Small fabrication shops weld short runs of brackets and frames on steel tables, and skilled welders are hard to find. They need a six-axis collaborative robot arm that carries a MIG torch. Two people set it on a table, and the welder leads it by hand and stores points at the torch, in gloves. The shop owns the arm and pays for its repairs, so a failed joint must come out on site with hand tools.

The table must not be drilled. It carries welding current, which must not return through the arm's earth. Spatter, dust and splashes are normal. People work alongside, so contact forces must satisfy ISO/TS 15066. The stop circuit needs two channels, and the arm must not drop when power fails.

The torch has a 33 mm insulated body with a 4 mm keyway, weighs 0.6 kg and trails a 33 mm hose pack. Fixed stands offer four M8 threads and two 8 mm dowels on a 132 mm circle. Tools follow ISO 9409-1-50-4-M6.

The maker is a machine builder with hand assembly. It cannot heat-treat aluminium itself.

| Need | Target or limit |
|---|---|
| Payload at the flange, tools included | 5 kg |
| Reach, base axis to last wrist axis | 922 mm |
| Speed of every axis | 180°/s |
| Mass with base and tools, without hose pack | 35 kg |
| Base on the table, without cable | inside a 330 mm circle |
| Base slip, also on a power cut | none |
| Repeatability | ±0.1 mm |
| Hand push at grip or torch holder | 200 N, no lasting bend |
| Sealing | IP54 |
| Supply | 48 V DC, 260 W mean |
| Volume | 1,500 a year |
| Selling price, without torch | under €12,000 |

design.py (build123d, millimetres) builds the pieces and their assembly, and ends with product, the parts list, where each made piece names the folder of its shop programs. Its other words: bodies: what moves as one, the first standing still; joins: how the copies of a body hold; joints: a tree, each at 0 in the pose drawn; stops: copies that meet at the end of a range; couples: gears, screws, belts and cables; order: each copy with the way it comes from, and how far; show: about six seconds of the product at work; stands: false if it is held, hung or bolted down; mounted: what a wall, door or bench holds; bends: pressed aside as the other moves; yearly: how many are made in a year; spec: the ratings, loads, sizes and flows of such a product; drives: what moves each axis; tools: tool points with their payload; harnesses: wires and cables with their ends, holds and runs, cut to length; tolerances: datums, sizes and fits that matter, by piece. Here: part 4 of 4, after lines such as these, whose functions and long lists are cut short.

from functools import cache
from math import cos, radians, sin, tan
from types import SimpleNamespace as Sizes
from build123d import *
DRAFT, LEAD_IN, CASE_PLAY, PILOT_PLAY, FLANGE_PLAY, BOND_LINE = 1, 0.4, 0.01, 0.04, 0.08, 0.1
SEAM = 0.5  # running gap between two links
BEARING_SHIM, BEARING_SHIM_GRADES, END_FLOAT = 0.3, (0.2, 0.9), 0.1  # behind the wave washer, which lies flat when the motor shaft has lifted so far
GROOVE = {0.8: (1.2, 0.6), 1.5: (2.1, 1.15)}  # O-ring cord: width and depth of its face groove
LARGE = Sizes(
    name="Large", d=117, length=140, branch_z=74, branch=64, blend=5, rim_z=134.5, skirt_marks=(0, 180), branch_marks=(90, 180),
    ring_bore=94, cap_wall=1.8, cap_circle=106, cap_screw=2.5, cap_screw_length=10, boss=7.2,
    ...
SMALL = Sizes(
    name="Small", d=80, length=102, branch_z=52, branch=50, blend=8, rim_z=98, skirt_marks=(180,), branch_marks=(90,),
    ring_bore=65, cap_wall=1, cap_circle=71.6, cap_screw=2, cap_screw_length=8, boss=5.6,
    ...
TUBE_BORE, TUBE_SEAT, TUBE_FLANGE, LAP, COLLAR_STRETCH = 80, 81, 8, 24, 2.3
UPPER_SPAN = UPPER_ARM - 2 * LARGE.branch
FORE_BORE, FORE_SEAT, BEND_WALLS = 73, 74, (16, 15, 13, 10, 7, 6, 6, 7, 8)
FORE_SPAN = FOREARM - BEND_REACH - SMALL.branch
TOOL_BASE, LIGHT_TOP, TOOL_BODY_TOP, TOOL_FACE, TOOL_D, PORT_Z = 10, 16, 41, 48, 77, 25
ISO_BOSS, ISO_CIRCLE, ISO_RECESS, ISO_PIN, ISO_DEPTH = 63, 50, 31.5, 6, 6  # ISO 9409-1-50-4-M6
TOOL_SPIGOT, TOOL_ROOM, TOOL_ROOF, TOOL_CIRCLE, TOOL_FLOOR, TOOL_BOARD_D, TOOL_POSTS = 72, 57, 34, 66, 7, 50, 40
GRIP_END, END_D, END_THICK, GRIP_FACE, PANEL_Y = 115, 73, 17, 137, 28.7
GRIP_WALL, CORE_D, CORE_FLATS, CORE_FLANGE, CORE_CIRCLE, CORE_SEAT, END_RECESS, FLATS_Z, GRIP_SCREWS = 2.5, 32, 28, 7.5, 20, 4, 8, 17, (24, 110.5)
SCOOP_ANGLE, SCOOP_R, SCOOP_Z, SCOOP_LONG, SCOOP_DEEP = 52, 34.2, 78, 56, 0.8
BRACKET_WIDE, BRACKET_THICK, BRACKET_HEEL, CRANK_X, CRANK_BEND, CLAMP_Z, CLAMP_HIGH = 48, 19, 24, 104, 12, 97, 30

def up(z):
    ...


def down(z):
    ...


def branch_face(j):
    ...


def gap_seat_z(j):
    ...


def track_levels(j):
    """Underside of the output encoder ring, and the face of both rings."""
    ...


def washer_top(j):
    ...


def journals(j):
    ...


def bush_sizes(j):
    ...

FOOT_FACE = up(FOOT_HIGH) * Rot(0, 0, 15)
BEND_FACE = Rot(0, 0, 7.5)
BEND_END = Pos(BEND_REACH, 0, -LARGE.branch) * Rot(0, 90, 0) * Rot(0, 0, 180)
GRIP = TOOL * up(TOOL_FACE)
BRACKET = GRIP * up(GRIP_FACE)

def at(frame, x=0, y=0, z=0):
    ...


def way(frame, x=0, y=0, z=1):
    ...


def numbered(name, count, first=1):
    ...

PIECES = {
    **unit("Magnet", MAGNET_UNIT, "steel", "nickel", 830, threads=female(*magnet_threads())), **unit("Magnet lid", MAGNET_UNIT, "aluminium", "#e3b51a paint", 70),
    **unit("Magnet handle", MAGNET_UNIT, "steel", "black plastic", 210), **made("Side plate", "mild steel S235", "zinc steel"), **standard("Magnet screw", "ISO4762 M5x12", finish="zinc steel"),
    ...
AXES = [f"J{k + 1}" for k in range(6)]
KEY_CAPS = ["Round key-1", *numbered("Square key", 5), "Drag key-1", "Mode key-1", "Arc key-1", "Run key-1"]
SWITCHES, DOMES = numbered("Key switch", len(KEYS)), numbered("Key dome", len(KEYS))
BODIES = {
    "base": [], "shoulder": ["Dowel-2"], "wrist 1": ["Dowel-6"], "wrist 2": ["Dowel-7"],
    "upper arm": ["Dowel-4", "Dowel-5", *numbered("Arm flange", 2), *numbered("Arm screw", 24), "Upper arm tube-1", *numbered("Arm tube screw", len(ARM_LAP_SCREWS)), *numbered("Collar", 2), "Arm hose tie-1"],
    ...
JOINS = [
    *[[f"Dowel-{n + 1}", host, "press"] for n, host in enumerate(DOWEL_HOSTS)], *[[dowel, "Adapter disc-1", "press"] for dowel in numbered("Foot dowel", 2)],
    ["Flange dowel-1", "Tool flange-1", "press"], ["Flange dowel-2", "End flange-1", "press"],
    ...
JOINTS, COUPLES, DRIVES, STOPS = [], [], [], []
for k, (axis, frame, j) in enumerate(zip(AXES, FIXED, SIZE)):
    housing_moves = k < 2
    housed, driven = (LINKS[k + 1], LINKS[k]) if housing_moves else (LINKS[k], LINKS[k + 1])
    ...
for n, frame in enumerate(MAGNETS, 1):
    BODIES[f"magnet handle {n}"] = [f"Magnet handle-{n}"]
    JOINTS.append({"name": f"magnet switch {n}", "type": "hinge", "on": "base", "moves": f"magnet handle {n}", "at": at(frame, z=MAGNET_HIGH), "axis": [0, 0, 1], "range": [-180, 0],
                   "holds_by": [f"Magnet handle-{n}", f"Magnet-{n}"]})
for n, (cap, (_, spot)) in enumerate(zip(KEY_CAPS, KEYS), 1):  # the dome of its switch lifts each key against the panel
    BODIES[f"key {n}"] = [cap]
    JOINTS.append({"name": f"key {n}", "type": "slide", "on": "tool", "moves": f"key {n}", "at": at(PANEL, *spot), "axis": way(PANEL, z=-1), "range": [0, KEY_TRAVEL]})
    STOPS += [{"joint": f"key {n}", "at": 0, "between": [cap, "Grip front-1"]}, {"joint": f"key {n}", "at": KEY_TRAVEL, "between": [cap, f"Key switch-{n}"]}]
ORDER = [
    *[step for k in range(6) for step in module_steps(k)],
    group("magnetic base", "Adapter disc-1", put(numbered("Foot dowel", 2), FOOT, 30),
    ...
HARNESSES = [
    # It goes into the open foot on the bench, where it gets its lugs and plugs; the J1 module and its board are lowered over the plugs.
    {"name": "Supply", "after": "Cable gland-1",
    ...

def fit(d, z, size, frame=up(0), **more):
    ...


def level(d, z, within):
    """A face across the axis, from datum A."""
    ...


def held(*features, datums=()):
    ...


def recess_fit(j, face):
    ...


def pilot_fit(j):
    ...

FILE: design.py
def joint_tolerances(j):
    """The fits of spline, front bearing and cam leave the cam 0.018 off centre at most. With the reducer's 0.1, the faces hold the running seam within 0.25,
    and keep the encoders within the reach of their shims."""
    (front, rear), tube_shoulder, lugs = journals(j), track_levels(j)[0], (j.case_d + j.star) / 2
    return {f"{j.name} {name}": sheet for name, sheet in {
        "motor shaft": held(fit(front, j.plate_top - 2, "js5", ra=0.4), fit(rear, j.case_floor + 2, "js5", ra=0.4, position=0.01), fit(j.rotor_bore - PILOT_PLAY, j.stack_z + 2, "h7"),
                            fit(j.drive_d, j.drive_top - 2, "h8"), fit(j.tail_d - PILOT_PLAY, j.brake_top - 2, "h7"),
                            level(j.shaft_bore + 2, j.shaft_z, 0.05), level(rear + 1, j.case_floor, 0.05), level(j.tail_d + 0.6, j.drive_top, 0.05),
                            datums=[(front + 1, j.plate_top), (front, j.plate_top - 2)]),
        "gear plate": held(fit(j.spline_d - j.spline_fit, j.spline_top - 1, "JS6"), fit(j.front[1], j.plate_top - 2, "H6", position=0.012), fit(j.case_pilot, j.plate_top + 1, "H6", position=0.015),
                           fit(j.seal[1], j.spline_top + 2, "H8"), level(lugs, j.lug_top, 0.03), level(j.seal[1] + 1, j.plate_top - j.front[2], 0.03),
                           level(sum(j.spline_ring), j.spline_top + GROOVE[j.spline_ring[1]][1], 0.03),
                           datums=[(j.seal[1] + 5, j.spline_top), (j.spline_d - j.spline_fit, j.spline_top - 1)]),
        "motor case": held(fit(j.case_pilot - CASE_PLAY, j.lug_top - 0.5, "js6"), fit(j.rear[1], j.case_floor + 2, "H6", position=0.015), fit(j.case_d - FLANGE_PLAY, j.ledge_top - 2, "h7"),
                           fit(j.stator_d + BOND_LINE, j.stack_z + 5, "H7"), level(lugs, j.case_flange_top, 0.03), level(j.brake_d, j.case_top, 0.03),
                           level(j.rear[1] - 1.5, washer_top(j) + BEARING_SHIM, 0.05),
                           datums=[(lugs, j.lug_top), (j.case_pilot - CASE_PLAY, j.lug_top - 0.5)]),
        "housing": held(fit(j.case_d, j.ledge_top - 2, "H8"), fit(j.gap_seal[1], gap_seat_z(j) - 1, "H8"), recess_fit(j, branch_face(j)), level(j.d - 1, SEAM, 0.05),
                        datums=[(j.case_d + 2, j.case_flange_top), (j.case_d, j.ledge_top - 2)]),
        "output flange": held(fit(j.tube_d, j.hub_top - 3, "JS6"), fit(j.hat_bore - PILOT_PLAY, j.flange + 0.5, "h7"), pilot_fit(j), fit(j.gap_seal[0], 2, "h9", ra=0.8),
                              fit(j.inner_seal[1], j.hub_top + 3, "H8"), level(j.pilot + 2, 0, 0.03), level(j.tube_d - 1, j.flange, 0.03),
                              level(sum(j.hat_ring), j.flange - GROOVE[j.hat_ring[1]][1], 0.05),
                              datums=[(j.hat_bore + 1.5, j.flange), (j.hat_bore - PILOT_PLAY, j.flange + 0.5)]),
        "cable tube": held(fit(j.tube_d + j.press, j.hub_top - 3, "js6"), fit(j.neck - PILOT_PLAY / 2, j.reader_z, "h7"), level((j.tube_d + j.neck) / 2, tube_shoulder, 0.05),
                           datums=[(j.tube_bore + 1, j.flange), (j.tube_d + j.press, j.hub_top - 3)]),
        "tube bush": held(fit(bush_sizes(j)[0], 1, "H8"), fit(bush_sizes(j)[1], 1, "js8"))}.items()}


TOLERANCES = {
    **joint_tolerances(LARGE), **joint_tolerances(SMALL), "Foot": held(recess_fit(LARGE, FOOT_FACE)),
    "Base output flange": joint_tolerances(LARGE)["Large output flange"],
    "Arm flange": held(pilot_fit(LARGE), fit(TUBE_SEAT - BOND_LINE, LAP, "h8")), "Forearm flange": held(pilot_fit(SMALL), fit(FORE_SEAT - PILOT_PLAY, 2, "h7")),
    "Upper arm tube": held(*[fit(TUBE_SEAT, LAP - 2, "H8", end) for end in (up(0), down(UPPER_SPAN - 2 * TUBE_FLANGE))]),
    "Forearm tube": held(fit(FORE_SEAT, LAP - 2, "H8"), fit(FORE_SEAT, LAP - 2, "H7", down(FORE_SPAN))),
    "Elbow": held(recess_fit(LARGE, BEND_FACE), fit(FORE_SEAT - BOND_LINE, LAP - 4, "h8", BEND_END)), "together": [["Elbow", "Forearm tube"]],
    "Tool base": held(recess_fit(SMALL, down(0)), fit(TOOL_ROOM - PILOT_PLAY, TOOL_BASE + 0.5, "h7")),
    "Tool flange": held(fit(ISO_RECESS, TOOL_FACE - 3, "H7"), fit(ISO_BOSS, TOOL_FACE - 3, "h8"), fit(TOOL_ROOM, LIGHT_TOP + 1, "H8")),
    "Grip core": held(fit(ISO_RECESS - PILOT_PLAY, -2, "h7"), fit(CORE_D - PILOT_PLAY, GRIP_END + 2, "h7")),
    "End flange": held(fit(ISO_RECESS, GRIP_FACE - 3, "H7"), fit(ISO_BOSS, GRIP_FACE - 3, "h8"), fit(CORE_D, GRIP_END + 2, "H7")),
}

product = {
    "name": "Six-axis collaborative robot arm, 5 kg, 922 mm, for welding",
    "yearly": 1500,
    "pieces": PIECES, "bodies": BODIES, "joins": JOINS, "joints": JOINTS, "stops": STOPS, "bends": [[dome, cap] for dome, cap in zip(DOMES, KEY_CAPS)],
    "couples": COUPLES, "drives": DRIVES, "order": ORDER, "harnesses": HARNESSES, "tolerances": TOLERANCES,
    "tools": [{"on": "Tool flange-1", "at": at(GRIP), "payload_kg": 5}],  # grip, bracket and torch count toward it; J4 holds 5 kg 25 mm out, 3.5 kg 100 mm out and 2.5 kg 190 mm out without end
    # The magnets hold on clean table steel, against 114 N m about J1. On them J1 is set to 60 N m, and a stop brakes along that ramp before its two channels drop (stop category 1).
    "stands": False, "mounted": numbered("Magnet", 3),
    "show": [
        {"move": {"J1": 110, "J2": 10, "J3": 25, "J4": 20, "J5": -40, "J6": 80}, "seconds": 1.5},
        {"move": {"J1": -20, "J2": -22, "J3": 4, "J4": 5, "J5": -6, "J6": 20}, "seconds": 1.6},
        {"move": {"J1": -70, "J2": -22, "J3": 4, "J4": 5, "J5": -6, "J6": 70}, "seconds": 2.2, "steady": True},
        {"move": dict.fromkeys(AXES, 0), "seconds": 1.2},
    ],
    # 22 kg for the arm; 5.6 kg for the magnetic base and 2 kg for grip, bracket and torch are estimates.
    "spec": {"grams": 29600, "volts": 48, "watts": 260, "ip": 54, "mates": [["Tool flange-1", "PCD 50"], ["Foot-1", "PCD 132"]],
             "loads": [{"on": "Grip back-1", "newtons": 200, "way": way(GRIP, 0, 1, 0), "at": at(GRIP, 0, -35, SCOOP_Z)},  # a hand leads the arm
                       {"on": "Torch bracket-1", "newtons": 200, "way": way(BRACKET, 0, 1, 0), "at": at(BRACKET, CRANK_X + BRACKET_THICK, -BRACKET_WIDE / 2, CLAMP_Z + CLAMP_HIGH / 2)}]},
}
